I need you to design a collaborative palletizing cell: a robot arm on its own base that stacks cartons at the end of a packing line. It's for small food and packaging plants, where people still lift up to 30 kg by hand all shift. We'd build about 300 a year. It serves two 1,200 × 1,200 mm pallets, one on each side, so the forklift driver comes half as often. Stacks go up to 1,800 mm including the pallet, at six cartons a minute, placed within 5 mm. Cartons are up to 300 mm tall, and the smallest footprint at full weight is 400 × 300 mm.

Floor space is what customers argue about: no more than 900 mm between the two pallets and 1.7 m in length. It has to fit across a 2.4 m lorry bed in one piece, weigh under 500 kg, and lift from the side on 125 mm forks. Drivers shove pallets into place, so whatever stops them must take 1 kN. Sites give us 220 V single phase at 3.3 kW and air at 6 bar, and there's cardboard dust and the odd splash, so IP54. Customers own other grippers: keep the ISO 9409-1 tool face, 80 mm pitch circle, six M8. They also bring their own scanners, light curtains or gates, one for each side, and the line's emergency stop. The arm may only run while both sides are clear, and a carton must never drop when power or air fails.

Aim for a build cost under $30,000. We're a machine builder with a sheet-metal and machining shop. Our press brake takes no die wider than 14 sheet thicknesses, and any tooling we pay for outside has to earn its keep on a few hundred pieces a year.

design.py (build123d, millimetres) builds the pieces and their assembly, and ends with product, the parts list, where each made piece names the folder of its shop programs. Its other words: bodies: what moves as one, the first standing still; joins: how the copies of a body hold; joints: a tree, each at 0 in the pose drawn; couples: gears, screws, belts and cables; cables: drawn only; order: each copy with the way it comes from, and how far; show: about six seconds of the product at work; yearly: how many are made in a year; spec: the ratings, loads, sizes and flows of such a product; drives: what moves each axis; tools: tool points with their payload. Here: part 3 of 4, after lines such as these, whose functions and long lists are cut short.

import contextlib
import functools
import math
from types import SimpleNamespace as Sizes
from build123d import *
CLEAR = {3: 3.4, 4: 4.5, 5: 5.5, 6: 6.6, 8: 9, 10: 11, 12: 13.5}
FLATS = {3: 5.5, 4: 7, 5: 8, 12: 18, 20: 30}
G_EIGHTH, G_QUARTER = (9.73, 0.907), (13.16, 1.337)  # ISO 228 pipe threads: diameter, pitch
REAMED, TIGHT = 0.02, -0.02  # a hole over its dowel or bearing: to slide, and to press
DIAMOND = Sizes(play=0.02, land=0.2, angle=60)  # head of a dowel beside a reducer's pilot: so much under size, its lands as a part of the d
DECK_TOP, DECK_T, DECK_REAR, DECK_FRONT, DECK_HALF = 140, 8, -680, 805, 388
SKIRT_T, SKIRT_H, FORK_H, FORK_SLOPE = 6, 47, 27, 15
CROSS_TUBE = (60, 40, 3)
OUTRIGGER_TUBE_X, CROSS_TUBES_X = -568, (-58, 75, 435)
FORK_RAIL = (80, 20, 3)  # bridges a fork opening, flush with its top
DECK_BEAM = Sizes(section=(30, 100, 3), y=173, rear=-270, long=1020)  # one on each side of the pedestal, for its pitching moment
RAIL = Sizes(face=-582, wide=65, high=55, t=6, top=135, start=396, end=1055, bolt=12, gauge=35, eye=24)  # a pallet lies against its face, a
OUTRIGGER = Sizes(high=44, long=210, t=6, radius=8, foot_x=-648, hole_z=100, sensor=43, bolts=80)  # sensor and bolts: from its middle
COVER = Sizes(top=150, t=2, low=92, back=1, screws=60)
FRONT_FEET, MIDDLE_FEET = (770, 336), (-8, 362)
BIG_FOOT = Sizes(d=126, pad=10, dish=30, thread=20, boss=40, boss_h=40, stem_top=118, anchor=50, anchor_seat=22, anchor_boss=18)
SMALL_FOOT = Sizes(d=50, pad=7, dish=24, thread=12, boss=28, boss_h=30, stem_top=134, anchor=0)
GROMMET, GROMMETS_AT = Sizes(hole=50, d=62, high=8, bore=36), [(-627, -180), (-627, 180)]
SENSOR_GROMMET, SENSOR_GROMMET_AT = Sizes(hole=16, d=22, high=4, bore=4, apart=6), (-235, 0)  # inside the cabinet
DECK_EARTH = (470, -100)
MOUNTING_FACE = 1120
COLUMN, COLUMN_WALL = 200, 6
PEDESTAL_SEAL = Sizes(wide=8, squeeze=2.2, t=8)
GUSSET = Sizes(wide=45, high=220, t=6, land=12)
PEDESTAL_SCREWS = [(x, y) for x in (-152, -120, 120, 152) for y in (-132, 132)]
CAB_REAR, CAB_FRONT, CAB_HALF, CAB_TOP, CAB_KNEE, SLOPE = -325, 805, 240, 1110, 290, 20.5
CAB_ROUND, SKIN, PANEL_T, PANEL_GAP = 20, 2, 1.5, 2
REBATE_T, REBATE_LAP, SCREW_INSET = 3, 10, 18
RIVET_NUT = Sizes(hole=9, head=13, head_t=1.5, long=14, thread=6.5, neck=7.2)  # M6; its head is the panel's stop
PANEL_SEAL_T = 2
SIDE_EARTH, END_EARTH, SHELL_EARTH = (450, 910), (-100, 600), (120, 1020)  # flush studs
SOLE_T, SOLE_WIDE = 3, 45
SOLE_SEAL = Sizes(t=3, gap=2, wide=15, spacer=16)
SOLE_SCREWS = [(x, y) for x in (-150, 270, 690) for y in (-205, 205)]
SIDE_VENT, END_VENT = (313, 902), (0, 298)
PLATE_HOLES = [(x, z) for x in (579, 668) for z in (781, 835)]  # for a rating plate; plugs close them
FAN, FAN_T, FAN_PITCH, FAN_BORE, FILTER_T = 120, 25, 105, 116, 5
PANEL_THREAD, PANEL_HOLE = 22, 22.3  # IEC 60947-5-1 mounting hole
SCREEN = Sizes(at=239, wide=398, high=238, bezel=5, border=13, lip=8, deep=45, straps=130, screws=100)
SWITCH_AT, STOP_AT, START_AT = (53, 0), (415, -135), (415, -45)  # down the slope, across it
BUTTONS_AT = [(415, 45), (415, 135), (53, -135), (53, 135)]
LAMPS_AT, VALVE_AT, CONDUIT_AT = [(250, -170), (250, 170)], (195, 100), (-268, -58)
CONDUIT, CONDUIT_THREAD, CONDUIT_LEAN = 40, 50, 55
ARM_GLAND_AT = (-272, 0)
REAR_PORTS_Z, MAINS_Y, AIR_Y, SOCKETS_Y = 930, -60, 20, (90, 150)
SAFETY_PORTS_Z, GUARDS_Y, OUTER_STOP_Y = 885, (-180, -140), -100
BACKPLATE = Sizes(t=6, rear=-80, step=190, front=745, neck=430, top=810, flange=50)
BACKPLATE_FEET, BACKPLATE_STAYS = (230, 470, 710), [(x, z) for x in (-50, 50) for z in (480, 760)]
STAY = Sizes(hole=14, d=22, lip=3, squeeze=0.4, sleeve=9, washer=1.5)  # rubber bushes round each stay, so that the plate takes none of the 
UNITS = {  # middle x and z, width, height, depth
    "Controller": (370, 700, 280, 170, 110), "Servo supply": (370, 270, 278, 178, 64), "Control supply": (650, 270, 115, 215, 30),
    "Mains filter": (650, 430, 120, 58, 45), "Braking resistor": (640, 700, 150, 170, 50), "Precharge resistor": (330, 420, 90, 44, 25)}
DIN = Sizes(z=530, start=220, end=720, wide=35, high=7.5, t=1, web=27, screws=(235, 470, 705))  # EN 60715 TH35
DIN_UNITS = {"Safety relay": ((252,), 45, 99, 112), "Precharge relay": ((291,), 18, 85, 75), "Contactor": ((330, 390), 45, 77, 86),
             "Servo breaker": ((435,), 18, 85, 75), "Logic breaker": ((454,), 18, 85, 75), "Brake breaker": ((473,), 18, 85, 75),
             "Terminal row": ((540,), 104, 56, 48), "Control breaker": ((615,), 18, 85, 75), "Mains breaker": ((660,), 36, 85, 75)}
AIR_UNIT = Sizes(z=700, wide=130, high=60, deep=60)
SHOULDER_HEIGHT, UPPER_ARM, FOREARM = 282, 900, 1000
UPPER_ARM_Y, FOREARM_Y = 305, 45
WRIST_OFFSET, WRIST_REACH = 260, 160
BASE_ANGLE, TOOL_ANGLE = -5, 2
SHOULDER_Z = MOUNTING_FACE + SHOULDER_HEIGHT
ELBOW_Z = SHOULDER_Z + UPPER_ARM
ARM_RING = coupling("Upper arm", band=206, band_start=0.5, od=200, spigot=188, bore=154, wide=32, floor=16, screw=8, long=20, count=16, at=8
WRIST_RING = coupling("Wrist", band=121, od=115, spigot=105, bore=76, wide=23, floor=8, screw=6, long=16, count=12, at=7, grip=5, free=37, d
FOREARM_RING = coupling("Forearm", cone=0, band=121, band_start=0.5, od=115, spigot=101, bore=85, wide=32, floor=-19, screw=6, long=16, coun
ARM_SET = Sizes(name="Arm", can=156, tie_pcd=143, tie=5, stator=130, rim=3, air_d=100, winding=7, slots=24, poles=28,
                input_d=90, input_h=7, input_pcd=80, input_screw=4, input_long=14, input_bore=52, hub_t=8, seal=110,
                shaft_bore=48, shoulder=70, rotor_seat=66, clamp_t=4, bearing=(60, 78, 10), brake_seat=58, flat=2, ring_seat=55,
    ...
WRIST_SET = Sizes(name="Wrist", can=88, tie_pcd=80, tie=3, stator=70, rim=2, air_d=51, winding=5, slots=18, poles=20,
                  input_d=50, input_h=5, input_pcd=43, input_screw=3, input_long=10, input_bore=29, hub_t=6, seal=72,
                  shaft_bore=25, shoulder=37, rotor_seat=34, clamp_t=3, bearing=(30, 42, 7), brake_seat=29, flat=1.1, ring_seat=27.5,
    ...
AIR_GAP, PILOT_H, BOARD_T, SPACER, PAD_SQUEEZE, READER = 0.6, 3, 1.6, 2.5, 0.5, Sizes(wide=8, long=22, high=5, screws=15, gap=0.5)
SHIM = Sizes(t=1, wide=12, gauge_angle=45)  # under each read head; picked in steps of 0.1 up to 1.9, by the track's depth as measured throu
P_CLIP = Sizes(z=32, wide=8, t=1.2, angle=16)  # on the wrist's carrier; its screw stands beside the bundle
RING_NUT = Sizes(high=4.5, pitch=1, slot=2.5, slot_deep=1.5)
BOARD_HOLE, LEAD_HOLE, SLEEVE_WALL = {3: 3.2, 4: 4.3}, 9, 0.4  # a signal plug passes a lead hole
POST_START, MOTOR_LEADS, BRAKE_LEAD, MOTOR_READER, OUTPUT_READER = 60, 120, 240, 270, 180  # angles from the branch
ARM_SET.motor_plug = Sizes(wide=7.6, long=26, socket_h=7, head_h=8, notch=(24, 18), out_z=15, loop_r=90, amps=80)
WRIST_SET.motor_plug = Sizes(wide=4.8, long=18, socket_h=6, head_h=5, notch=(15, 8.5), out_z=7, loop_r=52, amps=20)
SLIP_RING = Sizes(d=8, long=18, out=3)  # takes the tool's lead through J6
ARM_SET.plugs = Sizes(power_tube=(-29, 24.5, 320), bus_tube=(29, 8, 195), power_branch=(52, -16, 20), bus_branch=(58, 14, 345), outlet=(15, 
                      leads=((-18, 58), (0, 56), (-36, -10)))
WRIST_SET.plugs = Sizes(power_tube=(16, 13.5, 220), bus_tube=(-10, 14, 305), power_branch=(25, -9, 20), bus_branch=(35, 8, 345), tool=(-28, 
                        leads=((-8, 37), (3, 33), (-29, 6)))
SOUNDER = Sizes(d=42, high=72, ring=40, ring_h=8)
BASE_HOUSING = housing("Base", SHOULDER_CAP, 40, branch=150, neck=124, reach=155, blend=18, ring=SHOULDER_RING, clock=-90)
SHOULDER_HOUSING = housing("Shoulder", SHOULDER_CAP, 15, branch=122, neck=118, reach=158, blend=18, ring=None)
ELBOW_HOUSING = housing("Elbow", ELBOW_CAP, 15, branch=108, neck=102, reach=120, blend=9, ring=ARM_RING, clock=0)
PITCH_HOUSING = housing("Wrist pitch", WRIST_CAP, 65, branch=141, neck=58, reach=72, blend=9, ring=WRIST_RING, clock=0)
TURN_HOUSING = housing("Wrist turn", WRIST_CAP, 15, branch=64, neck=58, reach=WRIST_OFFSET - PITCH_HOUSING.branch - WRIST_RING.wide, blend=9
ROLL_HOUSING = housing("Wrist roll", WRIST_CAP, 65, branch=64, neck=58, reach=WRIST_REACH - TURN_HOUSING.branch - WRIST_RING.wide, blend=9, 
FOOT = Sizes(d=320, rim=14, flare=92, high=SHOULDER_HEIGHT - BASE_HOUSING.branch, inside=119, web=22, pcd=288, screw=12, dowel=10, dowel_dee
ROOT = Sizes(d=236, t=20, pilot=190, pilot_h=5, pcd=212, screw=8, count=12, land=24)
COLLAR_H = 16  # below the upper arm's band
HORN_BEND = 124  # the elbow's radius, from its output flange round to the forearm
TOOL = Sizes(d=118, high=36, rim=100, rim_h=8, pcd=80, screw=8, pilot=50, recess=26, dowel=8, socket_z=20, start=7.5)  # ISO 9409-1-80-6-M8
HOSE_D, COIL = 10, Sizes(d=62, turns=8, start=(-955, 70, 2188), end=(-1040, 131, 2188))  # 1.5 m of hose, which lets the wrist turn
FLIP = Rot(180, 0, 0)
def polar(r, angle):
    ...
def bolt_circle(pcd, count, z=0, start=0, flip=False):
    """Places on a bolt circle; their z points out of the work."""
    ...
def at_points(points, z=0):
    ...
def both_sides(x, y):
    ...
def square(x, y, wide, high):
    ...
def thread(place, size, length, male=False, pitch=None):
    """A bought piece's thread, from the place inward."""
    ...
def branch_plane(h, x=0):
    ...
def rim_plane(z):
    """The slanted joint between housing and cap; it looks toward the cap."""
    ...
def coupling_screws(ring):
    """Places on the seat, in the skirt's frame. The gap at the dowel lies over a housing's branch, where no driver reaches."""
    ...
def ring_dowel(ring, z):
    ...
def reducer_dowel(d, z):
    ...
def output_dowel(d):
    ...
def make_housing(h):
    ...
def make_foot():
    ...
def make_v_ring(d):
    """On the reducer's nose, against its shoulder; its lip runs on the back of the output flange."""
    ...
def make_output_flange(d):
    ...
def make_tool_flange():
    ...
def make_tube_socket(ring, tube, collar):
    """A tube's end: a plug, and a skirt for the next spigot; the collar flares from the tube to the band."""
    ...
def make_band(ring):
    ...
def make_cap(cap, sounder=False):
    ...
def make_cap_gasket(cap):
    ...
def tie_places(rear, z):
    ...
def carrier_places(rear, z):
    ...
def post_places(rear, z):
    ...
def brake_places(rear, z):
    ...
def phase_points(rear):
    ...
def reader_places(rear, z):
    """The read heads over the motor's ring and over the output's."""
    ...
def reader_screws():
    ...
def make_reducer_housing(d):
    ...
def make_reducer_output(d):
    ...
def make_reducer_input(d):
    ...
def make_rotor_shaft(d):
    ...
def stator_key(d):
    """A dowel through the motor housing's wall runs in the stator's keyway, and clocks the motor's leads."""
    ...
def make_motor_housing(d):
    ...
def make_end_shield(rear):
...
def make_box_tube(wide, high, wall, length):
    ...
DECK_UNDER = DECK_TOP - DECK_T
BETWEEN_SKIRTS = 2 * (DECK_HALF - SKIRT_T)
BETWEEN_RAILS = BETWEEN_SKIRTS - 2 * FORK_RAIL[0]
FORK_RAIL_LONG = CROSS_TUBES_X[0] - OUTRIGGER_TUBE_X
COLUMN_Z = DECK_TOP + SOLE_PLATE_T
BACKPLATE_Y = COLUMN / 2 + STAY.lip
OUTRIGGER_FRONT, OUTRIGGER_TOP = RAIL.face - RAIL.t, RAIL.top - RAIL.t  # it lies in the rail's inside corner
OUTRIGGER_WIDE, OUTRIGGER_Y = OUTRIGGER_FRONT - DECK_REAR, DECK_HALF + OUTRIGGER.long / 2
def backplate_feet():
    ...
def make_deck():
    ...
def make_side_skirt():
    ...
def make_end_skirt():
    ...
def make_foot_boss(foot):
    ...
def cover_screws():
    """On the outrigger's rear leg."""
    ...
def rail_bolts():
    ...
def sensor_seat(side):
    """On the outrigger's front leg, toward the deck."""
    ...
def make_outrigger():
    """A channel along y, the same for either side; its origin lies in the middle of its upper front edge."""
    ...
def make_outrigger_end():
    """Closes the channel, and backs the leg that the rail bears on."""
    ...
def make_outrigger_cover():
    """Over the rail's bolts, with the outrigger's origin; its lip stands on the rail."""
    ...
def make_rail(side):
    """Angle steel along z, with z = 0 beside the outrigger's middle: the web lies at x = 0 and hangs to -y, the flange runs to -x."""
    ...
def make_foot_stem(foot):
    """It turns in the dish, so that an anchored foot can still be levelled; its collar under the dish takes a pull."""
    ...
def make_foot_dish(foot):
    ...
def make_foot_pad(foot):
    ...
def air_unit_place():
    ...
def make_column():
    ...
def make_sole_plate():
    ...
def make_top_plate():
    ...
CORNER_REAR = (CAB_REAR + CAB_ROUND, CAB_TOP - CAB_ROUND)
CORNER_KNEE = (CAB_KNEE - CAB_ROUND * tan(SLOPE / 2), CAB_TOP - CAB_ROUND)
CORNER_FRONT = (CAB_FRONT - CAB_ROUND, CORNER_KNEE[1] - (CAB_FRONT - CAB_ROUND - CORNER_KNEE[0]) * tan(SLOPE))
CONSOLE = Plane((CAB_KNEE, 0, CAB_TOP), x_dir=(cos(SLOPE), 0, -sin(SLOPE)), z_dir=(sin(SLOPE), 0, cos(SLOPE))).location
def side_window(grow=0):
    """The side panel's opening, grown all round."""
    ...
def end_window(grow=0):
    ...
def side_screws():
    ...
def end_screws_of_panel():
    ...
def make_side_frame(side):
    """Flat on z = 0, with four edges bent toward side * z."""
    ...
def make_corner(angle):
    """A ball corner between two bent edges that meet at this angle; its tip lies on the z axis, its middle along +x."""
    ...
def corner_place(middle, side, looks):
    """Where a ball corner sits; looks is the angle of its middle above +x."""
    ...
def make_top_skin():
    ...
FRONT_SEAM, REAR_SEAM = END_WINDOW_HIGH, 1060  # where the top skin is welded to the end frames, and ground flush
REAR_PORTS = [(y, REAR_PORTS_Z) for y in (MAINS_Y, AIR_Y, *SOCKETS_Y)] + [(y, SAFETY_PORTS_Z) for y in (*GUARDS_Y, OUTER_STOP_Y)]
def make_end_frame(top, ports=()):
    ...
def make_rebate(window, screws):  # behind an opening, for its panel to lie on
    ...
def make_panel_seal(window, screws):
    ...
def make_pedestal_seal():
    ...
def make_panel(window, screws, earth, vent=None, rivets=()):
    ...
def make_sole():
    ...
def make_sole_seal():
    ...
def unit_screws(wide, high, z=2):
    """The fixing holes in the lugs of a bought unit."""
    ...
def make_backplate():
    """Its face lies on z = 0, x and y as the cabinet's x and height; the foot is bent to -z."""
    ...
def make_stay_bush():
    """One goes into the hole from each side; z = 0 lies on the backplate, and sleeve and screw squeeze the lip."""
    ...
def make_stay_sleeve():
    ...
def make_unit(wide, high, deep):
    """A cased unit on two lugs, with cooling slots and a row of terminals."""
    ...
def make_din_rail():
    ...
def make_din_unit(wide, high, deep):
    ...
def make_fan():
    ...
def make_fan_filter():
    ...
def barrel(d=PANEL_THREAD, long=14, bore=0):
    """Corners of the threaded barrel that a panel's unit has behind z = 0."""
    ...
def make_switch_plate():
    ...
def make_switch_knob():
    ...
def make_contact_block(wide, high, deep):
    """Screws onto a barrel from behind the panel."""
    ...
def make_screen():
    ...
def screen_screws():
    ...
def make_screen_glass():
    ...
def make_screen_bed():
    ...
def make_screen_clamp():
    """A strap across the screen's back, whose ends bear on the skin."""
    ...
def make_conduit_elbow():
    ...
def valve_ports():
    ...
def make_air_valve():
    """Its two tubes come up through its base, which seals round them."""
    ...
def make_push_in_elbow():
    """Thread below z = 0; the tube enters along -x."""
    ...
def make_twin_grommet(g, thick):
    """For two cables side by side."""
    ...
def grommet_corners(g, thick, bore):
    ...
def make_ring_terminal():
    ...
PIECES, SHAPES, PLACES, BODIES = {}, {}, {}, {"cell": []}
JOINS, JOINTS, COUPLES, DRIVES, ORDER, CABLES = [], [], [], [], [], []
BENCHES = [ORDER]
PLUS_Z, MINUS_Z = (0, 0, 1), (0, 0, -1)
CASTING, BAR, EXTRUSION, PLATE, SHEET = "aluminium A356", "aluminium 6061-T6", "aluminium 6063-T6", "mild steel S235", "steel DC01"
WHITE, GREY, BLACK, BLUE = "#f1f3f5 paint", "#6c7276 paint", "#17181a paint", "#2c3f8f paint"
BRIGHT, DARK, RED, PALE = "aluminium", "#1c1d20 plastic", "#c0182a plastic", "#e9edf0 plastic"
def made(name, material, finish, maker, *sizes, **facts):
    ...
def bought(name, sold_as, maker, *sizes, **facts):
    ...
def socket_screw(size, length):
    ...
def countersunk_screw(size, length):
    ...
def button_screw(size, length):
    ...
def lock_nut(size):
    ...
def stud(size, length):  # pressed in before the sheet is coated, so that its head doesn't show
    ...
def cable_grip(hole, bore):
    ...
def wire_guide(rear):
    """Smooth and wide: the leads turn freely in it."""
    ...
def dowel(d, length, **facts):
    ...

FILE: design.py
def diamond_dowel(d, length):
    """Goes in with its x toward the joint's axis: the pilot centres, and the dowel only clocks."""
    sold_as = f"diamond locating pin {d} x {length}, hardened and ground, shank m6, head {d - DIAMOND.play:g} with lands of {DIAMOND.land * d:g}"
    return bought(f"Dowel {d}x{length}", sold_as, make_diamond_pin, d, length, material="steel", finish="steel")


def fine_nut(size, pitch, flats, high):
    return bought(f"Panel nut M{size}", f"panel nut M{size} x {pitch}", make_nut, size, flats, high, material="brass", finish="nickel",
                  threads=[thread(Pos(0, 0, high), size, high, pitch=pitch)])


def standoff(size, high, male):
    threads = [thread(Pos(), size, male, male=True), thread(Pos(0, 0, high), size, standoff_thread(size, high))]
    return bought(f"Standoff M{size}x{high} stud {male}", f"hexagon standoff M{size} x {high}, male and female", make_standoff, size, high, male,
                  material="brass", finish="nickel", threads=threads)


def toward(place, way=PLUS_Z):
    return Vector((place * Pos(*way)).position - place.position)


def spot(place, x=0, y=0, z=0):
    return Vector((place * Pos(x, y, z)).position)

def copy_of(name, body, place):
    PLACES.setdefault(name, []).append(place)
    BODIES.setdefault(body, []).append(f"{name}-{len(PLACES[name])}")
    return BODIES[body][-1]


def step(names, way=None, travel=0, **words):
    BENCHES[-1].append({"put": list(names), **({"from": way, "travel": travel} if way else {}), **words})


def fit(name, body, place, way=None, travel=0, **words):
    """One copy in one step; way is in the piece's own frame."""
    copy = copy_of(name, body, place)
    step([copy], way and toward(place, way), travel, **words)
    return copy


def fit_all(name, body, places, travel, way=PLUS_Z):
    """Copies that come from the same side, in one step."""
    names = [copy_of(name, body, place) for place in places]
    step(names, toward(places[0], way), travel)
    return names


def fit_inside(name, body, places, lift, out):
    """Screws under something: each comes in from the side, along out(its point), and then down its axis."""
    for place in places:
        fit(name, body, place, path=[toward(place) * lift, out(place.position)])


def fit_unit(parts, way=None, travel=0):
    """The parts (name, body, place) of one bought unit, in one step."""
    names = [copy_of(*part) for part in parts]
    step(names, way and toward(parts[0][2], way), travel)
    return names


@contextlib.contextmanager
def group(name, way=None, travel=0, **words):
    """What is built on the bench first, and goes in as one."""
    BENCHES.append([])
    yield
    ORDER.append({"group": name, "steps": BENCHES.pop()})
    step(["@" + name], way, travel, **words)


def join(how, piece, *others):
    JOINS.extend([piece, other, how] for other in others)


def press_dowel(piece, body, place, pin, kind=dowel):
    """Half into the face on which the place lies."""
    join("press", piece, fit(kind(*pin), body, place * Pos(0, 0, -pin[1] / 2), PLUS_Z, 60))


def within(frame, places):
    return [frame * place for place in places]


def facing(origin, z, x=(1, 0, 0)):
    return Plane(origin, x_dir=x, z_dir=z).location


def near_side(y, x=0, z=0):
    """Upright, along the cabinet; it looks toward -y."""
    return facing((x, y, z), (0, -1, 0))


def front_side(x, y=0, z=0):
    return facing((x, y, z), (1, 0, 0), (0, 1, 0))


def rear_side(x):
    return facing((x, 0, 0), (-1, 0, 0), (0, -1, 0))


# ---------------------------------------------------------------- Deck, pedestal and cabinet, put together

ON_DECK, ON_BACKPLATE = Pos(0, 0, DECK_TOP), near_side(BACKPLATE_Y)
OUTRIGGERS = {side: Pos(OUTRIGGER_FRONT, side * OUTRIGGER_Y, OUTRIGGER_TOP) for side in (-1, 1)}
SENSOR_LONG = 30
EARTH_TERMINALS = []


def earth_terminal(place):  # on bare metal
    EARTH_TERMINALS.append(place)
    fit(bought("Earth terminal", "crimp ring terminal M5, 4-6 mm2", make_ring_terminal, material="copper", finish="nickel"), "cell", place, PLUS_Z, 20)


def earth_stud(sheet, outside, thick):
    """A flush stud from the outer face of an upright sheet, and its terminal and nut within."""
    place = facing(outside.position, toward(outside, MINUS_Z), MINUS_Z)
    join("press", sheet, fit(stud(5, 10), "cell", place, MINUS_Z, 20))
    earth_terminal(place * Pos(0, 0, thick))
    fit(lock_nut(5), "cell", place * Pos(0, 0, thick + 1), PLUS_Z, 20)


def build_deck():
    deck = fit(made("Deck", PLATE, BLACK, make_deck), "cell", ON_DECK)
    skirts = [fit(made("Side skirt", PLATE, BLACK, make_side_skirt), "cell", near_side(y, z=DECK_UNDER), (0, -1, 0), 80) for y in (SKIRT_T - DECK_HALF, DECK_HALF)]
    join("weld", deck, *skirts)
    across = [fit(made("End skirt", PLATE, BLACK, make_end_skirt), "cell", front_side(x, z=DECK_UNDER), (0, -1, 0), 80) for x in (DECK_REAR, DECK_FRONT - SKIRT_T)]
    wide, high, _ = CROSS_TUBE
    across.append(fit(made("Outrigger tube", PLATE, BLACK, make_box_tube, *CROSS_TUBE, BETWEEN_SKIRTS), "cell", near_side(BETWEEN_SKIRTS / 2, OUTRIGGER_TUBE_X, DECK_UNDER - high / 2), (0, -1, 0), 80))
    for piece in across:
        join("weld", piece, deck, *skirts)
    rails = []
    for side, skirt_plate in zip((-1, 1), skirts):
        starts = [front_side(x, side * (BETWEEN_RAILS + FORK_RAIL[0]) / 2, DECK_UNDER - FORK_RAIL[1] / 2) for x in (OUTRIGGER_TUBE_X + wide / 2, CROSS_TUBES_X[1] - wide / 2)]
        rails.append(fit_all(made("Fork rail", PLATE, BLACK, make_box_tube, *FORK_RAIL, FORK_RAIL_LONG), "cell", starts, 80, (0, -1, 0)))
        for rail in rails[-1]:
            join("weld", rail, deck, skirt_plate)
    for x in CROSS_TUBES_X:
        tube = fit(made("Cross tube", PLATE, BLACK, make_box_tube, *CROSS_TUBE, BETWEEN_RAILS), "cell", near_side(BETWEEN_RAILS / 2, x, DECK_UNDER - high / 2), (0, -1, 0), 80)
        join("weld", tube, deck, *(pair[x > 0] for pair in rails))
    large, small = [made(name, PLATE, BLACK, make_foot_boss, foot, threads=[thread(Pos(), foot.thread, foot.boss_h)]) for name, foot in (("Large foot boss", BIG_FOOT), ("Small foot boss", SMALL_FOOT))]
    feet = [(BIG_FOOT, p) for p in at_points(both_sides(*FRONT_FEET), DECK_UNDER)] + [(SMALL_FOOT, p) for p in at_points(both_sides(*MIDDLE_FEET), DECK_UNDER)]
    join("weld", deck, *[fit(large if foot is BIG_FOOT else small, "cell", place, MINUS_Z, 60) for foot, place in feet])
    beam = made("Deck beam", PLATE, BLACK, make_box_tube, *DECK_BEAM.section, DECK_BEAM.long)
    starts = [front_side(*point, DECK_TOP + DECK_BEAM.section[1] / 2) for point in both_sides(DECK_BEAM.rear, DECK_BEAM.y)]
    join("weld", deck, *fit_all(beam, "cell", starts, 80, (0, 1, 0)))
    o = OUTRIGGER
    for skirt_plate, (side, frame) in zip(skirts, OUTRIGGERS.items()):
        channel = fit(made("Outrigger", PLATE, BLACK, make_outrigger), "cell", frame, (0, side, 0), 60)
        feet.append((BIG_FOOT, frame * Pos(o.foot_x - OUTRIGGER_FRONT, 0, -o.t)))
        end = frame * near_side(side * (o.long - o.t) / 2, -OUTRIGGER_WIDE / 2, -o.t)
        join("weld", channel, skirt_plate, fit(large, "cell", feet[-1][1], MINUS_Z, 70), fit(made("Outrigger end", PLATE, BLACK, make_outrigger_end), "cell", end, (0, 0, -side), 40))
    for foot, boss in feet:
        x, y, _ = boss.position
        size, floor, nut_h = foot.thread, Pos(x, y, 0) * Rot(0, 0, 0 if x > 0 else 90), foot.thread / 2  # no anchor lies in a pallet's way
        sold_as = f"levelling foot M{size}, {foot.d} mm, with rubber pad" + ", two anchor holes and a captive stem for 10 kN of pull" * bool(foot.anchor)
        stem = bought(f"Foot M{size}", sold_as, make_foot_stem, foot, material="steel", finish="chrome",
                      threads=[thread(Pos(0, 0, foot.stem_top), size, foot.stem_top - foot.dish - size, male=True)])
        dish = bought(f"Foot dish M{size}", sold_as, make_foot_dish, foot, material="steel", finish="chrome")
        pad = bought(f"Foot pad M{size}", sold_as, make_foot_pad, foot, material="rubber", finish="#e8963a rubber")
        with group(f"foot {len(BODIES['cell'])}", MINUS_Z, 70):
            fit_unit([(part, "cell", floor) for part in (stem, dish, pad)])
            fit(bought(f"Jam nut M{size}", f"ISO4035 M{size}", make_nut, size, FLATS[size], nut_h), "cell", boss * Pos(0, 0, -foot.boss_h - nut_h), PLUS_Z, 70)
    for side, name in ((-1, "Near pallet rail"), (1, "Far pallet rail")):
        frame = OUTRIGGERS[side]
        fit(made(name, PLATE, BLACK, make_rail, side), "cell", near_side(side * OUTRIGGER_Y, RAIL.face, RAIL.top), (0, 1, 0), 80)
        fit_all(socket_screw(RAIL.bolt, 30), "cell", within(frame * Pos(0, 0, RAIL.t), rail_bolts()), 40)
        fit_all(lock_nut(RAIL.bolt), "cell", [frame * p * Pos(0, 0, -o.t) * FLIP for p in rail_bolts()], 50)
        sensor = bought("Pallet sensor", "diffuse photoelectric sensor M18, 24 V, PNP", make_turned, *barrel(18, SENSOR_LONG), (11, 0), (11, 4, 1), (0, 4),
                        material="plastic", finish=DARK, grams=30, threads=[thread(Pos(), 18, SENSOR_LONG, True, 1)])
        eye = frame * sensor_seat(side)
        fit(sensor, "cell", eye, PLUS_Z, 50)
        fit(fine_nut(18, 1, 24, 4), "cell", eye * Pos(0, 0, -o.t) * FLIP, path=[(-SENSOR_LONG, 0, 0), (0, 0, -60)])
        fit(made("Outrigger cover", SHEET, BLACK, make_outrigger_cover), "cell", frame, PLUS_Z, 70)
        fit_all(button_screw(5, 8), "cell", [frame * p * Pos(0, 0, COVER.t) for p in cover_screws()], 20)
    rubber = dict(material="rubber", finish="black rubber")
    grommet = bought("Deck grommet", f"rubber grommet for a {GROMMET.hole} mm hole", make_turned, *grommet_corners(GROMMET, DECK_T, GROMMET.bore), **rubber)
    join("snap", deck, *fit_all(grommet, "cell", at_points(GROMMETS_AT, DECK_TOP), 30))
    grommet = bought("Sensor grommet", f"sealing grommet for a {SENSOR_GROMMET.hole} mm hole and two cables", make_twin_grommet, SENSOR_GROMMET, DECK_T, **rubber)
    join("snap", deck, fit(grommet, "cell", Pos(*SENSOR_GROMMET_AT, DECK_TOP), PLUS_Z, 30))
    earth_terminal(Pos(*DECK_EARTH, DECK_TOP))
    fit(socket_screw(5, 10), "cell", Pos(*DECK_EARTH, DECK_TOP + 1), PLUS_Z, 30)


def build_pedestal():
    with group("pedestal", PLUS_Z, 100):
        sole = fit(made("Pedestal sole plate", PLATE, GREY, make_sole_plate), "cell", ON_DECK)
        column = fit(made("Pedestal column", PLATE, GREY, make_column), "cell", Pos(0, 0, COLUMN_Z), PLUS_Z, 50)
        top = fit(made("Pedestal top plate", PLATE, WHITE, make_top_plate), "cell", Pos(0, 0, MOUNTING_FACE), PLUS_Z, 50)
        join("weld", column, sole, top)
        gusset = made("Pedestal gusset", PLATE, GREY, make_gusset, GUSSET.wide, GUSSET.high, GUSSET.t, GUSSET.land, GUSSET.t)
        for angle in range(0, 360, 90):
            join("weld", fit(gusset, "cell", Rot(0, 0, angle) * near_side(GUSSET.t / 2, COLUMN / 2, COLUMN_Z), (1, 0, 0), 100), column, sole)
    fit_inside(socket_screw(10, 30), "cell", at_points(PEDESTAL_SCREWS, COLUMN_Z), 40, lambda p: (p.X, 0, 0))
    join("press", top, *fit_all(dowel(FOOT.dowel, 24), "cell", bolt_circle(FOOT.pcd, 2, MOUNTING_FACE - 12), 40))
    air = bought("Air unit", "air filter and regulator with pressure switch, G1/4, 24 V", make_unit, AIR_UNIT.wide, AIR_UNIT.high, AIR_UNIT.deep, material="aluminium", finish=BRIGHT, grams=650)
    fit(air, "cell", air_unit_place(), PLUS_Z, 80)
    fit_all(socket_screw(5, 8), "cell", within(air_unit_place(), unit_screws(AIR_UNIT.wide, AIR_UNIT.high)), 80)


UNIT_RATINGS = {
    "Controller": ("robot controller with fieldbus master, 32 inputs and 32 outputs, 24 V 60 W", 3800, DARK),
    "Servo supply": ("switch-mode supply with lugs and fan, 230 V to 48 V, 3000 W", 4000, BRIGHT),
    "Control supply": ("switch-mode supply with lugs, 230 V to 24 V, 350 W", 760, BRIGHT),
    "Mains filter": ("mains filter 250 V 20 A", 450, BRIGHT),
    "Braking resistor": ("braking resistor 0.7 ohm 600 W, 4200 W for 2 s, with 54 V chopper and thermal cut-out", 1900, BRIGHT),
    "Precharge resistor": ("wirewound resistor 10 ohm 100 W in an aluminium case, with thermal cut-out", 180, BRIGHT),
    "Safety relay": ("configurable safety relay 24 V, PL e, with four two-channel inputs, a feedback input and four timed outputs", 300, "#e6c21a plastic"),
    "Precharge relay": ("relay with force-guided contacts, 48 V DC 6 A, 24 V coil", 70, PALE),
    "Contactor": ("DC contactor 48 V 80 A, 24 V coil, with a 6 A auxiliary contact and a mirror contact", 480, PALE),
    "Terminal row": ("row of 16 feed-through and earth terminals, 6 mm2", 220, "#9a9da1 plastic"),
    "Servo breaker": ("DC circuit breaker C40, one pole, 48 V", 120, PALE),
    "Logic breaker": ("DC circuit breaker C2, one pole, 48 V", 120, PALE),
    "Brake breaker": ("DC circuit breaker C3, one pole, 48 V", 120, PALE),
    "Control breaker": ("DC circuit breaker C6, one pole, 24 V", 120, PALE),
    "Mains breaker": ("circuit breaker C16, two poles, 230 V", 230, PALE)}


def build_backplate():
    stays, s = [ON_BACKPLATE * Pos(x, z, -BACKPLATE.t) * FLIP for x, z in BACKPLATE_STAYS], STAY
    with group("backplate", path=[(0, 3, 0), (0, 0, DECK_BEAM.section[1] + 10), (0, 320, 0)]):
        plate = fit(made("Backplate", "aluminium 5052-H32", BRIGHT, make_backplate), "cell", ON_BACKPLATE)
        sold_as = f"two-piece anti-vibration bush for a {s.hole} mm hole, 45 Shore A, with a flanged steel sleeve for M6"
        bush = bought("Stay bush", sold_as, make_stay_bush, material="rubber", finish="black rubber")
        liner = bought("Stay sleeve", sold_as, make_stay_sleeve, material="steel", finish="zinc steel")
        for place in stays:
            join("press", plate, *(fit(bush, "cell", side, PLUS_Z, 30) for side in (place, place * Pos(0, 0, -BACKPLATE.t) * FLIP)))
            fit(liner, "cell", place, PLUS_Z, 30)
        for name, (x, z, wide, high, deep) in UNITS.items():
            sold_as, grams, finish = UNIT_RATINGS[name]
            place = ON_BACKPLATE * Pos(x, z)
            fit(bought(name, sold_as, make_unit, wide, high, deep, material="aluminium", finish=finish, grams=grams), "cell", place, PLUS_Z, 130)
            fit_all(socket_screw(5, 8), "cell", within(place, unit_screws(wide, high)), 130)
        on_rail = ON_BACKPLATE * Pos(0, DIN.z)
        rail = fit(bought("DIN rail", "top-hat rail EN 60715 TH35 x 7.5", make_din_rail, material="steel", finish="zinc steel"), "cell", on_rail, PLUS_Z, 130)
        fit_all(button_screw(5, 6), "cell", [on_rail * Pos(x, 0, DIN.t) for x in DIN.screws], 130)
        for name, (spots, *sizes) in DIN_UNITS.items():
            sold_as, grams, finish = UNIT_RATINGS[name]
            for x in spots:
                join("snap", rail, fit(bought(name, sold_as, make_din_unit, *sizes, material="PA6", finish=finish, grams=grams), "cell", on_rail * Pos(x, 0), PLUS_Z, 130))
    fit_all(socket_screw(8, 16), "cell", at_points(backplate_feet(), DECK_TOP + BACKPLATE.t), 40)
    fit_all(socket_screw(6, 20), "cell", [place * Pos(0, 0, s.lip + s.washer) for place in stays], 40)


def weld_shell():
    sole = fit(made("Cabinet sole", PLATE, GREY, make_sole), "cell", ON_DECK * Pos(0, 0, SOLE_SEAL.gap))
    ends = []
    for name, place, sizes in (("Front frame", front_side(CAB_FRONT), (FRONT_SEAM,)), ("Rear frame", rear_side(CAB_REAR), (REAR_SEAM, REAR_PORTS))):
        with group(name.lower(), toward(place), 60):
            ends.append(fit(made(name, SHEET, GREY, make_end_frame, *sizes), "cell", place))
            join("weld", ends[-1], sole, fit(made("End rebate", PLATE, GREY, make_rebate, end_window, end_screws_of_panel), "cell", place * Pos(0, 0, -SKIN), MINUS_Z, 40))
    skin = fit(made("Top skin", SHEET, GREY, make_top_skin), "cell", Pos(), PLUS_Z, 260)
    join("weld", skin, *ends, "End rebate-1")
    frames = []
    for side, name in ((-1, "Near side frame"), (1, "Far side frame")):
        with group(name.lower(), (0, side, 0), 80):
            frames.append(fit(made(name, SHEET, GREY, make_side_frame, side), "cell", near_side(side * CAB_HALF)))
            behind = near_side(side * (CAB_HALF - SKIN) - REBATE_T * (side > 0))
            join("weld", frames[-1], sole, skin, *ends, fit(made("Side rebate", PLATE, GREY, make_rebate, side_window, side_screws), "cell", behind, (0, 0, side), 40))
    for name, middle, angle, looks in (("Rear corner", CORNER_REAR, 90, 135), ("Knee corner", CORNER_KNEE, SLOPE, 90 - SLOPE / 2), ("Front corner", CORNER_FRONT, 90 - SLOPE, 45 - SLOPE / 2)):
        for side, frame in zip((-1, 1), frames):
            join("weld", fit(made(name, SHEET, GREY, make_corner, angle), "cell", corner_place(middle, side, looks), (0.8, 0, 0.6), 40), frame, *[skin] * (angle > SLOPE))


BARREL_THREAD = [thread(Pos(), PANEL_THREAD, 14, True, 1.5)]
BLOCK_DEEP, SWITCH_DEEP = 45, 80


def contact_block(name, sold_as, grams, *sizes):
    return bought(name, sold_as, make_contact_block, *sizes, material="plastic", finish=DARK, grams=grams, threads=[thread(FLIP, PANEL_THREAD, 14, pitch=1.5)])


def from_below(place):
    """The way of a piece behind the skin, through the shell's open sole."""
    inside = spot(place, z=-90)
    return [inside - place.position, Vector(min(max(inside.X, -150), 500), 0, 500) - inside, (0, 0, -500)]


def panel_unit(place, behind, *parts):
    """A unit from the front, and the nut or contact block that holds it from behind."""
    fit_unit([(name, "cell", place * Pos(0, 0, z)) for name, z in parts], PLUS_Z, 40)
    fit(behind, "cell", place * Pos(0, 0, -SKIN) * FLIP, path=from_below(place))


def panel_ring(name, sold_as, finish, grams, *corners, bore=0, material="plastic"):
    return bought(name, sold_as, make_turned, *barrel(bore=bore), *corners, material=material, finish=finish, grams=grams, threads=BARREL_THREAD)


def top_place(point):
    return Pos(*point, CAB_TOP)


def rear_port(y, z=REAR_PORTS_Z):
    return rear_side(CAB_REAR) * Pos(-y, z)


def fit_console():
    place, sold_as = CONSOLE * Pos(SCREEN.at, 0), "touch screen 15.6 inch, 24 V 20 W"
    fit_unit([(bought("Screen", sold_as, make_screen, material="plastic", finish=DARK, grams=2600, threads=[thread(p, 5, 10) for p in screen_screws()]), "cell", place),
              (bought("Screen bed", sold_as, make_screen_bed, material="foam", finish="black rubber", grams=2), "cell", place * Pos(0, 0, SCREEN.bezel - 2)),
              (bought("Screen glass", sold_as, make_screen_glass, material="glass", finish="#93a6b8 plastic", grams=420), "cell", place * Pos(0, 0, SCREEN.bezel))], PLUS_Z, 70)
    for strap in within(place, at_points(both_sides(0, SCREEN.straps))):
        fit(bought("Screen clamp", "mounting strap for a touch screen", make_screen_clamp, material="aluminium", finish=BRIGHT), "cell", strap, path=from_below(strap))
    for screw in screen_screws():
        fit(socket_screw(5, 12), "cell", place * screw * Pos(0, 0, 4), path=from_below(place * screw * FLIP))
    nut = fine_nut(PANEL_THREAD, 1.5, 27, 5)
    sold_as = "main switch handle 22 mm, red on yellow, lockable"
    panel_unit(CONSOLE * Pos(*SWITCH_AT), contact_block("Main switch block", "load switch 25 A 230 V, two poles", 110, 48, 54, SWITCH_DEEP),
               (bought("Main switch plate", sold_as, make_switch_plate, material="plastic", finish="#e8b923 plastic", grams=30, threads=BARREL_THREAD), 0),
               (bought("Main switch knob", sold_as, make_switch_knob, material="plastic", finish=RED, grams=25), 9))
    sold_as = "emergency stop button 22 mm, 30 mm head, twist release"
    panel_unit(CONSOLE * Pos(*STOP_AT), contact_block("Stop contact block", "contact block, 2 NC, positive opening", 30, 30, 40, BLOCK_DEEP),
               (panel_ring("Stop collar", sold_as, "chrome", 20, (15, 0), (15, 5, 1), (10, 5), (10, 16), (0, 16)), 0),
               (bought("Stop head", sold_as, make_turned, (0, 0), (15, 0, 1), (15, 10), (12, 14), (0, 16), material="plastic", finish=RED, grams=12), 16))
    block = contact_block("Button contact block", "contact block, 2 NO, 48 V 3 A", 30, 30, 40, BLOCK_DEEP)
    for point in [START_AT, *BUTTONS_AT]:
        name, finish = ("Red button", RED) if point == START_AT else ("Button", "#b9bec2 plastic")
        sold_as = f"flush push {name.lower()} 22 mm"
        panel_unit(CONSOLE * Pos(*point), block, (panel_ring(f"{name} bezel", sold_as, "chrome", 18, (14, 0), (14, 3, 1.5), (0, 3)), 0),
                   (bought(f"{name} cap", sold_as, make_turned, (0, 0), (9.5, 0), (9.5, 3, 1), (0, 3), material="plastic", finish=finish, grams=2), 3))
    for point in LAMPS_AT:
        sold_as = "three-colour dome lamp 50 mm, 24 V 2 W"
        panel_unit(top_place(point), nut, (panel_ring("Lamp base", sold_as, DARK, 35, (25, 0), (25, 16), (0, 16)), 0),
                   (bought("Lamp dome", sold_as, make_turned, (0, 0), *[polar(25, a) for a in range(0, 90, 15)], (0, 25), material="plastic", finish=PALE, grams=15), 16))
    valve = bought("Air valve", "shut-off valve G1/4, for panel mounting", make_air_valve, material="brass", finish="chrome", grams=320,
                   threads=BARREL_THREAD + [thread(port, G_QUARTER[0], 10, pitch=G_QUARTER[1]) for port in valve_ports()])
    panel_unit(top_place(VALVE_AT), nut, (valve, 0))
    elbow = bought("Push-in elbow", f"swivel push-in elbow G1/4 for {HOSE_D} mm tube", make_push_in_elbow, material="brass", finish="nickel", grams=35,
                   threads=[thread(Pos(), G_QUARTER[0], 8, True, G_QUARTER[1])])
    for port in valve_ports():
        fit(elbow, "cell", top_place(VALVE_AT) * port, PLUS_Z, 20)
    gland = bought("Conduit elbow", "swivel elbow M50 for 40 mm conduit", make_conduit_elbow, material="plastic", finish=DARK, grams=70, threads=[thread(Pos(), CONDUIT_THREAD, 14, True, 1.5)])
    panel_unit(top_place(CONDUIT_AT), fine_nut(CONDUIT_THREAD, 1.5, 60, 7), (gland, 0))
    sizes = "cable gland with strain relief, for 10 to 14 mm cable", DARK, 15, (14, 0), (14, 5), (12.5, 5), (12.5, 24, 3), (MAINS_D / 2, 24)
    panel_unit(top_place(ARM_GLAND_AT), nut, (panel_ring("Arm cable gland", *sizes, bore=MAINS_D), 0))
    # On the rear
    panel_unit(rear_port(MAINS_Y), nut, (panel_ring("Mains gland", *sizes, bore=MAINS_D), 0))
    coupling = panel_ring("Air coupling", "bulkhead air coupling for 10 mm tube", "nickel", 60, (14, 0), (14, 6), (10, 6), (10, 26, 1), (4, 26), bore=8, material="brass")
    panel_unit(rear_port(AIR_Y), nut, (coupling, 0))
    sizes = "nickel", 25, (14, 0), (14, 4), (9, 4), (9, 14), (7, 14), (7, 5), (0, 5)
    for name, sold_as, ys, z in (("Sensor socket", "5 poles, for a carton sensor", SOCKETS_Y, REAR_PORTS_Z),
                                 ("Guard socket", "8 poles, for the supply and both channels of a scanner, light curtain or gate", GUARDS_Y, SAFETY_PORTS_Z),
                                 ("Stop socket", "8 poles, for both channels of an outside emergency stop, in and out", [OUTER_STOP_Y], SAFETY_PORTS_Z)):
        for y in ys:
            panel_unit(rear_port(y, z), nut, (panel_ring(name, f"keyed panel socket, {sold_as}", *sizes, material="brass"), 0))


def build_cabinet():
    join("glue", "Deck-1", fit(made("Sole seal", "foam", "black rubber", make_sole_seal), "cell", ON_DECK, PLUS_Z, 700))
    spacer = bought("Sole spacer", f"spacer sleeve for M8, {SOLE_SEAL.gap} long", make_ring, SOLE_SEAL.spacer, CLEAR[8], SOLE_SEAL.gap, material="steel", finish="zinc steel")
    fit_all(spacer, "cell", at_points(SOLE_SCREWS, DECK_TOP + SOLE_SEAL.gap), 30)
    with group("shell", PLUS_Z, 1020):
        weld_shell()
        earth_stud("Rear frame-1", rear_side(CAB_REAR) * Pos(*SHELL_EARTH), SKIN)
        seal = Pos(0, 0, CAB_TOP - SKIN - PEDESTAL_SEAL.t)
        join("glue", "Top skin-1", fit(made("Pedestal seal", "foam", "black rubber", make_pedestal_seal), "cell", seal, path=from_below(seal)))
        fit_console()
    fit_inside(socket_screw(8, 16), "cell", at_points(SOLE_SCREWS, DECK_TOP + SOLE_SEAL.gap + SOLE_T), 100, lambda p: (0, p.Y, 0))


PANEL_IN = SKIN - RIVET_NUT.head_t  # from the shell's outside to a panel's inside
FANS = [near_side(PANEL_IN - CAB_HALF) * Pos(*SIDE_VENT), front_side(CAB_FRONT - PANEL_IN) * Pos(*END_VENT)]


def fit_fan(panel, place):  # a fan blows toward its struts: the low one has them inside and blows in, the high one out
    corners = at_points(square(0, 0, FAN_PITCH, FAN_PITCH))
    join("press", panel, *fit_all(stud(4, 40), "cell", [place * p * Pos(0, 0, PANEL_T) * FLIP for p in corners], 60, MINUS_Z))
    fit(bought("Fan filter", "filter guard for a 120 mm fan, with mat", make_fan_filter, material="plastic", finish=DARK, grams=35), "cell", place * FLIP, PLUS_Z, 60)
    fan = bought("Fan", "cabinet fan 24 V 4 W, 120 mm", make_fan, material="plastic", finish=DARK, grams=172)
    if place is FANS[0]:
        fit(fan, "cell", place * FLIP * Pos(0, 0, FILTER_T), PLUS_Z, 60)
    else:
        fit(fan, "cell", place * Pos(0, 0, -FILTER_T - FAN_T), MINUS_Z, 60)
    fit_all(lock_nut(4), "cell", [place * FLIP * p * Pos(0, 0, FILTER_T + FAN_T) for p in corners], 30)


def close_panel(name, rebate, seat, out, window, screws, earth, vent=None, holes=(), fan=None):
    """The seat lies on the rebate; out says whether its z looks out of the cabinet."""
    n, size = RIVET_NUT, 6

    def outward(points, lift):
        return [seat * Pos(x, y, out * lift) * (Pos() if out > 0 else FLIP) for x, y in points]

    def layer(lift, thick):
        return seat * Pos(0, 0, lift if out > 0 else -lift - thick)

    corners = [(size / 2, -n.long), (n.hole / 2, -n.long, 0.4), (n.hole / 2, 0), (n.head / 2, 0), (n.head / 2, n.head_t), (n.neck / 2, n.head_t), (n.neck / 2, n.thread - n.long), (size / 2, n.thread - n.long)]
    nut = bought("Rivet nut", "blind rivet nut M6, flat head, sheet 0.5-3, steel", make_turned, *corners, material="steel", finish="zinc steel",
                 threads=[thread(Pos(0, 0, n.thread - n.long), size, n.thread)])  # without the collar that setting folds behind the rebate
    join("crimp", rebate, *fit_all(nut, "cell", outward(screws(), 0), 30))
    seal = made(f"{rebate.split()[0]} panel seal", "foam", "black rubber", make_panel_seal, window, screws)
    join("glue", rebate, fit(seal, "cell", layer(0, PANEL_SEAL_T), (0, 0, out), 30))
    with group(name.lower(), toward(seat, (0, 0, out)), 80):
        panel = fit(made(name, SHEET, GREY, make_panel, window, screws, earth, vent, holes), "cell", layer(n.head_t, PANEL_T))
        earth_stud(panel, *outward([earth], n.head_t + PANEL_T), PANEL_T)
        if fan:
            fit_fan(panel, fan)
        if holes:
            plug = bought("Blanking plug", "rubber plug for a 4 mm hole", make_turned, (0, -4), (2.6, -4, 1), (2.6, -PANEL_T), (2, -PANEL_T), (2, 0), (3.5, 0), (3.5, 1, 0.5), (0, 1), material="rubber", finish="black rubber")
            join("snap", panel, *fit_all(plug, "cell", outward(holes, n.head_t + PANEL_T), 20))
    screw = bought("Panel screw", "flanged button head screw ISO 7380-2 M6 x 16", make_button_screw, size, 16, 13.6, material="steel", finish="blackened steel", threads=[thread(Pos(), size, 16, True)])
    fit_all(screw, "cell", outward(screws(), n.head_t + PANEL_T), 30)


def close_panels():
    side, end = (side_window, side_screws, SIDE_EARTH), (end_window, end_screws_of_panel, END_EARTH)
    close_panel("Near side panel", "Side rebate-1", near_side(SKIN - CAB_HALF), 1, *side, SIDE_VENT, PLATE_HOLES, FANS[0])
    close_panel("Far side panel", "Side rebate-2", near_side(CAB_HALF - SKIN), -1, *side)
    close_panel("Front panel", "End rebate-1", front_side(CAB_FRONT - SKIN), 1, *end, END_VENT, fan=FANS[1])
    close_panel("Rear panel", "End rebate-2", rear_side(CAB_REAR + SKIN), 1, *end)


# ---------------------------------------------------------------- The arm, put together

ARM = Rot(0, 0, BASE_ANGLE)
WRIST_Y = FOREARM_Y + WRIST_OFFSET
UPPER_TUBE_LONG = UPPER_ARM - SHOULDER_HOUSING.reach - ROOT.t - COLLAR_H - ARM_RING.wide - ELBOW_HOUSING.reach

FOREARM_TUBE_LONG = FOREARM - HORN_BEND - FOREARM_RING.wide - WRIST_RING.wide - PITCH_HOUSING.reach


def axis(name, h, origin, z, x, case, output, turned=0, span=(-360, 360)):
    """A joint's frame: z leaves the output, x runs down the branch. Case and output are the two links."""
    frame = ARM * facing(origin, z, x)
    return Sizes(name=name, h=h, frame=frame, out=frame * Rot(0, 0, turned), case=case, output=output, span=span)


LINKS = ["cell", "turret", "upper arm", "forearm", "first wrist", "second wrist", "tool"]
J1 = axis("base", BASE_HOUSING, (0, 0, MOUNTING_FACE + FOOT.high), (0, 0, -1), (0, 1, 0), "turret", "cell", BASE_ANGLE, (-360 - BASE_ANGLE, 360 - BASE_ANGLE))
J2 = axis("shoulder", SHOULDER_HOUSING, (0, UPPER_ARM_Y - SHOULDER_HOUSING.branch, SHOULDER_Z), (0, -1, 0), (0, 0, 1), "upper arm", "turret")
J3 = axis("elbow", ELBOW_HOUSING, (0, UPPER_ARM_Y - ELBOW_HOUSING.branch, ELBOW_Z), (0, -1, 0), (0, 0, -1), "upper arm", "forearm", span=(90 - 160, 90 + 160))
J4 = axis("wrist pitch", PITCH_HOUSING, (-FOREARM, FOREARM_Y + PITCH_HOUSING.branch, ELBOW_Z), (0, 1, 0), (1, 0, 0), "forearm", "first wrist")
J5 = axis("wrist turn", TURN_HOUSING, (-FOREARM - TURN_HOUSING.branch, WRIST_Y, ELBOW_Z), (-1, 0, 0), (0, -1, 0), "first wrist", "second wrist")
J6 = axis("tool roll", ROLL_HOUSING, (-FOREARM - WRIST_REACH, WRIST_Y, ELBOW_Z - ROLL_HOUSING.branch), (0, 0, -1), (1, 0, 0), "second wrist", "tool", -TOOL_ANGLE - TOOL.start)
HORN = ARM * Pos(0, FOREARM_Y + HORN_BEND, ELBOW_Z)
GRIPPER = J6.out * Rot(0, 0, TOOL.start) * Pos(0, 0, TOOL.high) * FLIP


def level(j, z):
    return j.frame * Pos(0, 0, z)


def on_board(j, x=0, y=0, heading=0):
    return level(j, j.h.drive.board - BOARD_T) * FLIP * Pos(x, y) * Rot(0, 0, heading)


def fit_bearing(name, size, grams, place, bodies, way):
    """Gives its outer and its inner ring."""
    sold_as = "thin section bearing {} x {} x {}, radial, sealed, C3".format(*size)
    rings = [bought(f"{name} {ring} ring", sold_as, make_bearing_ring, size, ring == "outer", grams=grams / 2, material="steel", finish="steel") for ring in ("outer", "inner")]
    return fit_unit([(ring, body, place) for ring, body in zip(rings, bodies)], way, 60)


def build_drive(j):
    """The cartridge: everything from the reducer to the motor's encoder. Gives the reducer's housing."""
    d, rear, case, turning = j.h.drive, j.h.drive.rear, j.case, f"{j.name} rotor"
    steel = dict(material="steel", finish="steel")
    sold_as = f"hollow strain wave reducer size {d.size}, {d.ratio}:1, with crossed roller bearing"
    reducer, output, cam = fit_unit([
        (bought(f"{d.name} reducer housing", sold_as, make_reducer_housing, d, grams=d.grams[0], threads=[thread(p, rear.tie, 3 * rear.tie) for p in tie_places(rear, d.back)], **steel), case, j.frame),
        (bought(f"{d.name} reducer output", sold_as, make_reducer_output, d, grams=d.grams[1],
                threads=[thread(p, d.out_screw, d.out_long - d.ring.floor + 3) for p in bolt_circle(d.out_pcd, d.out_count)], **steel), j.output, j.out),
        (bought(f"{d.name} wave generator", sold_as, make_reducer_input, d, grams=d.grams[2],
                threads=[thread(p, rear.input_screw, rear.input_h - 0.4) for p in bolt_circle(rear.input_pcd, 6, d.back - rear.input_h, flip=True)], **steel), turning, j.frame)])
    shaft = fit(made(f"{d.name} rotor shaft", "steel C45", "steel", make_rotor_shaft, d), turning, j.frame, MINUS_Z, 40)
    clear = d.back - d.shaft_end + 20
    fit_all(socket_screw(rear.input_screw, rear.input_long), turning, within(j.frame, bolt_circle(rear.input_pcd, 6, d.hub, flip=True)), clear)
    motor = f"frameless motor {rear.stator} x {d.stack}, 48 V, {d.motor_nm} N m, {d.amps} A"
    with group(f"{j.name} motor", toward(j.frame, MINUS_Z), clear):
        can = fit(made(f"{d.name} motor housing", BAR, BRIGHT, make_motor_housing, d), case, j.frame)
        seal = bought(f"{rear.name} shaft seal", f"shaft seal {rear.input_d} x {rear.seal} x {rear.hub_t}, FKM", make_lip_seal, rear, material="rubber FKM", finish="black rubber")
        join("press", can, fit(seal, case, level(j, d.hub), PLUS_Z, 30))
        join("press", can, fit(dowel(*rear.stator_key), case, j.frame * stator_key(d) * Pos(0, 0, -rear.stator_key[1]), PLUS_Z, 30))
        winding = bought(f"{d.name} winding", f"stator of a {motor}", make_end_winding, rear, material="copper", finish="copper", grams=d.motor_grams[1])
        stator, *_ = fit_unit([(bought(f"{d.name} stator", f"stator of a {motor}", make_stator, d, grams=d.motor_grams[0], **steel), case, level(j, d.stack_top)),
                               (winding, case, level(j, d.stack_top)), (winding, case, level(j, d.stack_end) * FLIP)], MINUS_Z, d.stack + 30)
        join("glue", can, stator)
    rotor = fit(bought(f"{d.name} rotor", f"rotor of a {motor}", make_rotor, d, material="steel", finish="nickel", grams=d.motor_grams[2]), turning, level(j, d.stack_top), MINUS_Z, clear)
    join("glue", shaft, rotor)
    join("glue", shaft, fit(made(f"{rear.name} clamp ring", "steel C45", "steel", make_clamp_ring, rear), turning, level(j, d.stack_end - 2), MINUS_Z, clear))
    _, od, wide = rear.bearing
    with group(f"{j.name} end shield", toward(j.frame, MINUS_Z), clear):
        shield = fit(made(f"{rear.name} end shield", BAR, BRIGHT, make_end_shield, rear), case, level(j, d.can_end))
        spring = bought(f"{rear.name} wave spring", f"wave spring washer for a {od} mm bearing bore, 2.5 mm free", make_ring, od - 0.6, od - 6, 1, material="spring steel", finish="blackened steel")
        fit(spring, case, level(j, d.can_end - wide), PLUS_Z, 40)
        outer, race = fit_bearing(f"{rear.name} bearing", rear.bearing, rear.grams[0], level(j, d.can_end), (case, turning), PLUS_Z)
    join("press", shaft, race)
    join("glue", shield, outer)  # retaining compound, which sets under the spring's preload
    fit_all(socket_screw(rear.tie, d.tie_long), case, within(j.frame, tie_places(rear, d.shield_end)), d.tie_long + 20)
    start, long = d.stack_end - rear.winding, wide + 5
    guard = bought(f"{rear.name} lead sleeve", f"glass fibre sleeve for a {rear.lead_d} mm lead", make_ring, rear.lead_d + 2 * SLEEVE_WALL, rear.lead_d + 0.1, long, material="glass fibre", finish=PALE, grams=0.1)
    join("glue", shield, *fit_all(guard, case, within(j.frame, at_points(phase_points(rear), start)), 30, MINUS_Z))
    brake, torque = d.brake
    sold_as = f"spring-applied brake {torque} N m, 48 V {rear.brake_watts} W"
    fit_unit([(bought(f"{brake} brake", sold_as, make_brake_body, rear, material="steel", finish="blackened steel", grams=0.85 * rear.grams[1]), case, level(j, d.shield_end)),
              (bought(f"{brake} brake disc", sold_as, make_brake_disc, rear, grams=0.15 * rear.grams[1], **steel), turning, level(j, d.shield_end))], MINUS_Z, rear.carrier_h + 10)
    fit_all(socket_screw(rear.brake_screw, rear.brake_long), case, within(j.frame, brake_places(rear, d.shield_end - rear.brake_h)), rear.carrier_h + 10)
    ring = bought(f"{rear.name} motor encoder ring", f"magnetic ring {rear.motor_ring} mm of an absolute encoder, 17 bit", make_motor_encoder_ring, rear, material="steel", finish=DARK,
                  grams=rear.grams[2], threads=[thread(ring_screw(rear, rear.motor_ring), 3, ring_screw_long(rear))])
    fit(ring, turning, level(j, d.track), MINUS_Z, 30)
    screw = bought("Set screw M3x6", "ISO4026 M3x6", make_set_screw, 3, 6)
    fit(screw, turning, level(j, d.track) * ring_screw(rear, rear.brake_seat - 2 * rear.flat) * Pos(0, 0, 6), PLUS_Z, 40)

    child = max(j.case, j.output, key=LINKS.index)
    along = toward(ARM, (0, 1, 0)) if j in (J2, J3, J4) else toward(j.frame, MINUS_Z)
    JOINTS.append({"name": j.name, "type": "hinge", "on": LINKS[LINKS.index(child) - 1], "moves": child, "at": spot(j.frame), "axis": along, "range": j.span})
    JOINTS.append({"name": turning, "type": "hinge", "on": case, "moves": turning, "at": spot(j.frame, z=d.can_end), "axis": along})
    COUPLES.append({"follows": turning, "drive": j.name, "ratio": d.ratio if child == case else -d.ratio, "between": [cam, output], "unit": True})
    DRIVES.append({"joint": j.name, "by": [stator, rotor], "rated": d.rated, "peak": d.peak, "speed": d.speed, "brake": True})
    return reducer


def fit_electronics(j):
    """Output encoder, carrier and driver board, from the cap's end. All of it comes off again with screws and a nut."""
    h, d, rear, case = j.h, j.h.drive, j.h.drive.rear, j.case
    clear, on_shield = d.shield_end - h.top + 40, level(j, d.shield_end)
    ring = bought(f"{rear.name} output encoder ring", f"magnetic ring {rear.output_ring} mm of an absolute encoder, 20 bit", make_ring, rear.output_ring, rear.tube_thread + REAMED, rear.output_h,
                  material="steel", finish=DARK, grams=rear.grams[2] / 3)
    fit(ring, j.output, level(j, d.track + rear.output_h), MINUS_Z, clear)
    nut = made(f"{rear.name} ring nut", "brass C360", "brass", make_ring_nut, rear, threads=[thread(Pos(), rear.tube_thread, RING_NUT.high, pitch=RING_NUT.pitch)])
    fit(nut, j.output, level(j, d.track), MINUS_Z, clear)
    with group(f"{j.name} carrier", toward(j.frame, MINUS_Z), clear):
        carrier = fit(made(f"{rear.name} encoder carrier", BAR, BRIGHT, make_encoder_carrier, rear), case, on_shield)
        outer, _ = fit_bearing(f"{rear.name} tube bearing", rear.tube_bearing, rear.grams[3], level(j, d.plate), (case, j.output), PLUS_Z)
        join("glue", carrier, outer)  # retaining compound
        head = bought("Read head", "read head of an absolute magnetic encoder, 3.3 V, with a turn counter that needs no power", make_read_head, material="plastic", finish=DARK, grams=3,
                      threads=[thread(p, 3, READER.high - 0.5) for p in reader_screws()])
        fit_all(made("Read head shim", "stainless steel 304", "steel", make_shim), case, within(j.frame, reader_places(rear, d.plate)), 60)
        fit_all(head, case, within(j.frame, reader_places(rear, d.plate + SHIM.t)), 60)
        fit_all(button_screw(3, carrier_floor(rear) + 4), case, [j.frame * reader * p for reader in reader_places(rear, d.carrier_end) for p in reader_screws()], 20)
        name, maker, foot = ("Cable clip", make_cable_clip, 2) if rear is ARM_SET else ("Wrist cable clip", make_p_clip, P_CLIP.t)
        fit(bought(name, f"screw-on clip for a bundle of {rear.bundle} mm", maker, rear, material="PA6", finish=DARK), case, on_shield * clip_screw(rear), PLUS_Z, 20)
        fit(button_screw(rear.post, 2 * rear.post), case, on_shield * clip_screw(rear) * Pos(0, 0, foot), PLUS_Z, 30)
    fit_all(socket_screw(rear.post, rear.carrier_long), case, within(on_shield, carrier_places(rear, -rear.carrier_long / 2)), clear)
    held, outside = SLIP_RING.d if j is J6 else (ARM_SET if j in (J1, J2) else WRIST_SET).bundle, level(j, d.carrier_end) * FLIP
    grip = fit(cable_grip(rear.grip, held), case, outside, PLUS_Z, clear)  # stands still: the leads twist from here to the next joint's clip
    join("press", carrier, grip)
    if j is J6:
        capsule = bought("Slip ring", f"capsule slip ring {SLIP_RING.d} mm, 8 ways, 24 V 1 A, with leads", make_ring, SLIP_RING.d + 0.3, 0, SLIP_RING.long, 0.5, material="plastic", finish=DARK, grams=6)
        join("press", grip, fit(capsule, case, outside * Pos(0, 0, SLIP_RING.out), PLUS_Z, clear))
    pad = bought(f"{rear.name} gap pad", "soft thermal gap pad, 6 W/mK, adhesive on one side", make_gap_pad, rear, material="silicone", finish="#7f9cc4 rubber")
    join("glue", carrier, fit(pad, case, level(j, d.carrier_end), MINUS_Z, clear))
    spacer = bought(f"{rear.name} board spacer", f"spacer sleeve for M{rear.post}, {SPACER} long", make_ring, 2 * rear.post, rear.post + 0.3, SPACER, material="brass", finish="nickel")
    fit_all(spacer, case, within(j.frame, post_places(rear, d.board)), clear)
    sold_as, on_bridge = f"keyed and latching motor connector, 3 poles at {rear.lead_pitch} mm, {rear.motor_plug.amps} A peak", on_board(j, *polar(rear.lead_r, -MOTOR_LEADS), -MOTOR_LEADS)
    with group(f"{j.name} board", toward(j.frame, MINUS_Z), clear):
        board = fit(made(f"{rear.name} driver board", "FR4", "green", make_driver_board, rear), case, level(j, d.board) * FLIP)
        socket = fit(bought(f"{rear.name} motor socket", f"board socket of a {sold_as}", make_motor_socket, rear, material="PA6", finish=PALE), case, on_bridge, PLUS_Z, 20)
        join("solder", board, socket)
    fit_all(standoff(rear.post, h.post, rear.stud), case, within(j.frame, post_places(rear, d.board - BOARD_T)), clear)
    plug = bought(f"{rear.name} motor plug", f"angled plug of a {sold_as}", make_motor_plug, rear, material="PA6", finish="#d4671c plastic")  # its contacts click in once the leads have passed the end shield
    join("snap", socket, fit(plug, case, on_bridge, PLUS_Z, clear))


def fit_cap(j):
    h, cap, rear = j.h, j.h.cap, j.h.drive.rear
    with group(f"{j.name} cap", toward(j.frame, MINUS_Z), 120):
        fit(made("Sounder cap" if j is J6 else f"{cap.name} cap", "ABS", DARK, make_cap, cap, j is J6), j.case, level(j, h.top))
        if j is J6:
            r = SOUNDER.d / 2
            fit(panel_ring("Sounder", "warning sounder 12 V 1 W, 22 mm", DARK, 55, (r, 0), (r, SOUNDER.high, 3), (0, SOUNDER.high)), j.case, level(j, h.top) * FLIP, PLUS_Z, 30)
            fit(fine_nut(PANEL_THREAD, 1.5, 27, 5), j.case, level(j, h.top + cap.wall), PLUS_Z, 70)
    fit_all(button_screw(rear.post, 2 * rear.post + 2), j.case, within(j.frame, post_places(rear, h.top + cap.well)), 30)


def build_joint(j):
    """All but the cap, which waits until the harness is plugged."""
    h, d, rear = j.h, j.h.drive, j.h.drive.rear
    case = fit(made(f"{h.name} housing", CASTING, WHITE, make_housing, h), j.case, j.frame)
    press_dowel(case, j.case, j.frame * reducer_dowel(d, d.seat), rear.reducer_dowel, diamond_dowel)
    with group(f"{j.name} drive", toward(j.frame), 20 - d.plate):
        reducer = build_drive(j)  # its flange lies on the ledge with sealant
    fit_all(socket_screw(d.screw, d.long), j.case, within(j.frame, bolt_circle(d.pcd, d.count, d.seat + d.flange, 180 / d.count)), 80)
    v, grip = d.v_ring, FOOT.web if j is J1 else d.ring.floor
    sold_as = f"V-ring {v.type}-{d.nose}, NBR, {v.free} mm wide when free, for a fitted width of {v.fitted} +-{v.within}"
    join("press", reducer, fit(bought(f"{d.name} V-ring", sold_as, make_v_ring, d, material="rubber NBR", finish="black rubber"), j.case, j.frame, PLUS_Z, 30))
    with group(f"{j.name} output", toward(j.frame), 20 - d.tube_end):
        if j is J1:
            flange = fit(made("Arm foot", CASTING, WHITE, make_foot), j.output, Pos(0, 0, MOUNTING_FACE))
        elif j is J6:
            flange = fit(made("Tool flange", BAR, BRIGHT, make_tool_flange), j.output, j.out)
        else:
            flange = fit(made(f"{d.name} output flange", BAR, BRIGHT, make_output_flange, d), j.output, j.out)
            press_dowel(flange, j.output, j.out * ring_dowel(d.ring, d.ring.floor), d.ring.dowel)
        press_dowel(flange, j.output, j.out * output_dowel(d) * FLIP, rear.output_dowel, diamond_dowel)
        end = Pos(0, 0, d.plate + 1) * FLIP
        tube = made(f"{d.name} wire tube", BAR, BRIGHT, make_wire_tube, d, threads=[thread(end, rear.tube_thread, tube_thread_end(d) - end.position.Z, True, RING_NUT.pitch)])
        tube = fit(tube, j.output, j.out, MINUS_Z, 40)
        join("glue", flange, tube)
        mouth = cable_grip(rear.tube_bore, rear.bus_d) if j is J6 else wire_guide(rear)
        join("press", tube, fit(mouth, j.output, level(j, d.ring.floor), PLUS_Z, FOOT.high))
    fit_all(socket_screw(d.out_screw, d.out_long + grip - d.ring.floor), j.output, within(j.out, bolt_circle(d.out_pcd, d.out_count, grip)), FOOT.high + 20 if j is J1 else 60)
    fit_electronics(j)
    gasket = copy_of(made(f"{h.cap.name} cap gasket", "foam", "black rubber", make_cap_gasket, h.cap), j.case, j.frame * rim_plane(h.rim).location)
    step([gasket], toward(j.frame, MINUS_Z), 120)
    join("glue", case, gasket)


def close_coupling(ring, body, skirt_place):
    """The screws, tightened crosswise, and the band that is stretched over them."""
    for place in coupling_screws(ring):
        fit(countersunk_screw(ring.screw, ring.long), body, skirt_place * place * Pos(0, 0, ring.grip), PLUS_Z, ring.long + 2 * ring.screw)
    fit(made(f"{ring.name} band", "rubber EPDM", "black rubber", make_band, ring), body, skirt_place, in_place="opened")  # a closed ring, which waits on the neck and is then slid on


def branch_end(j, beyond=0):
    return j.frame * branch_plane(j.h, j.h.reach + beyond).location


def fit_socket(name, body, ring, tube, collar, place, **way):
    socket = fit(made(name, BAR, WHITE, make_tube_socket, ring, tube, collar), body, place, **way)
    press_dowel(socket, body, place * ring_dowel(ring, ring.floor), ring.dowel)
    return socket
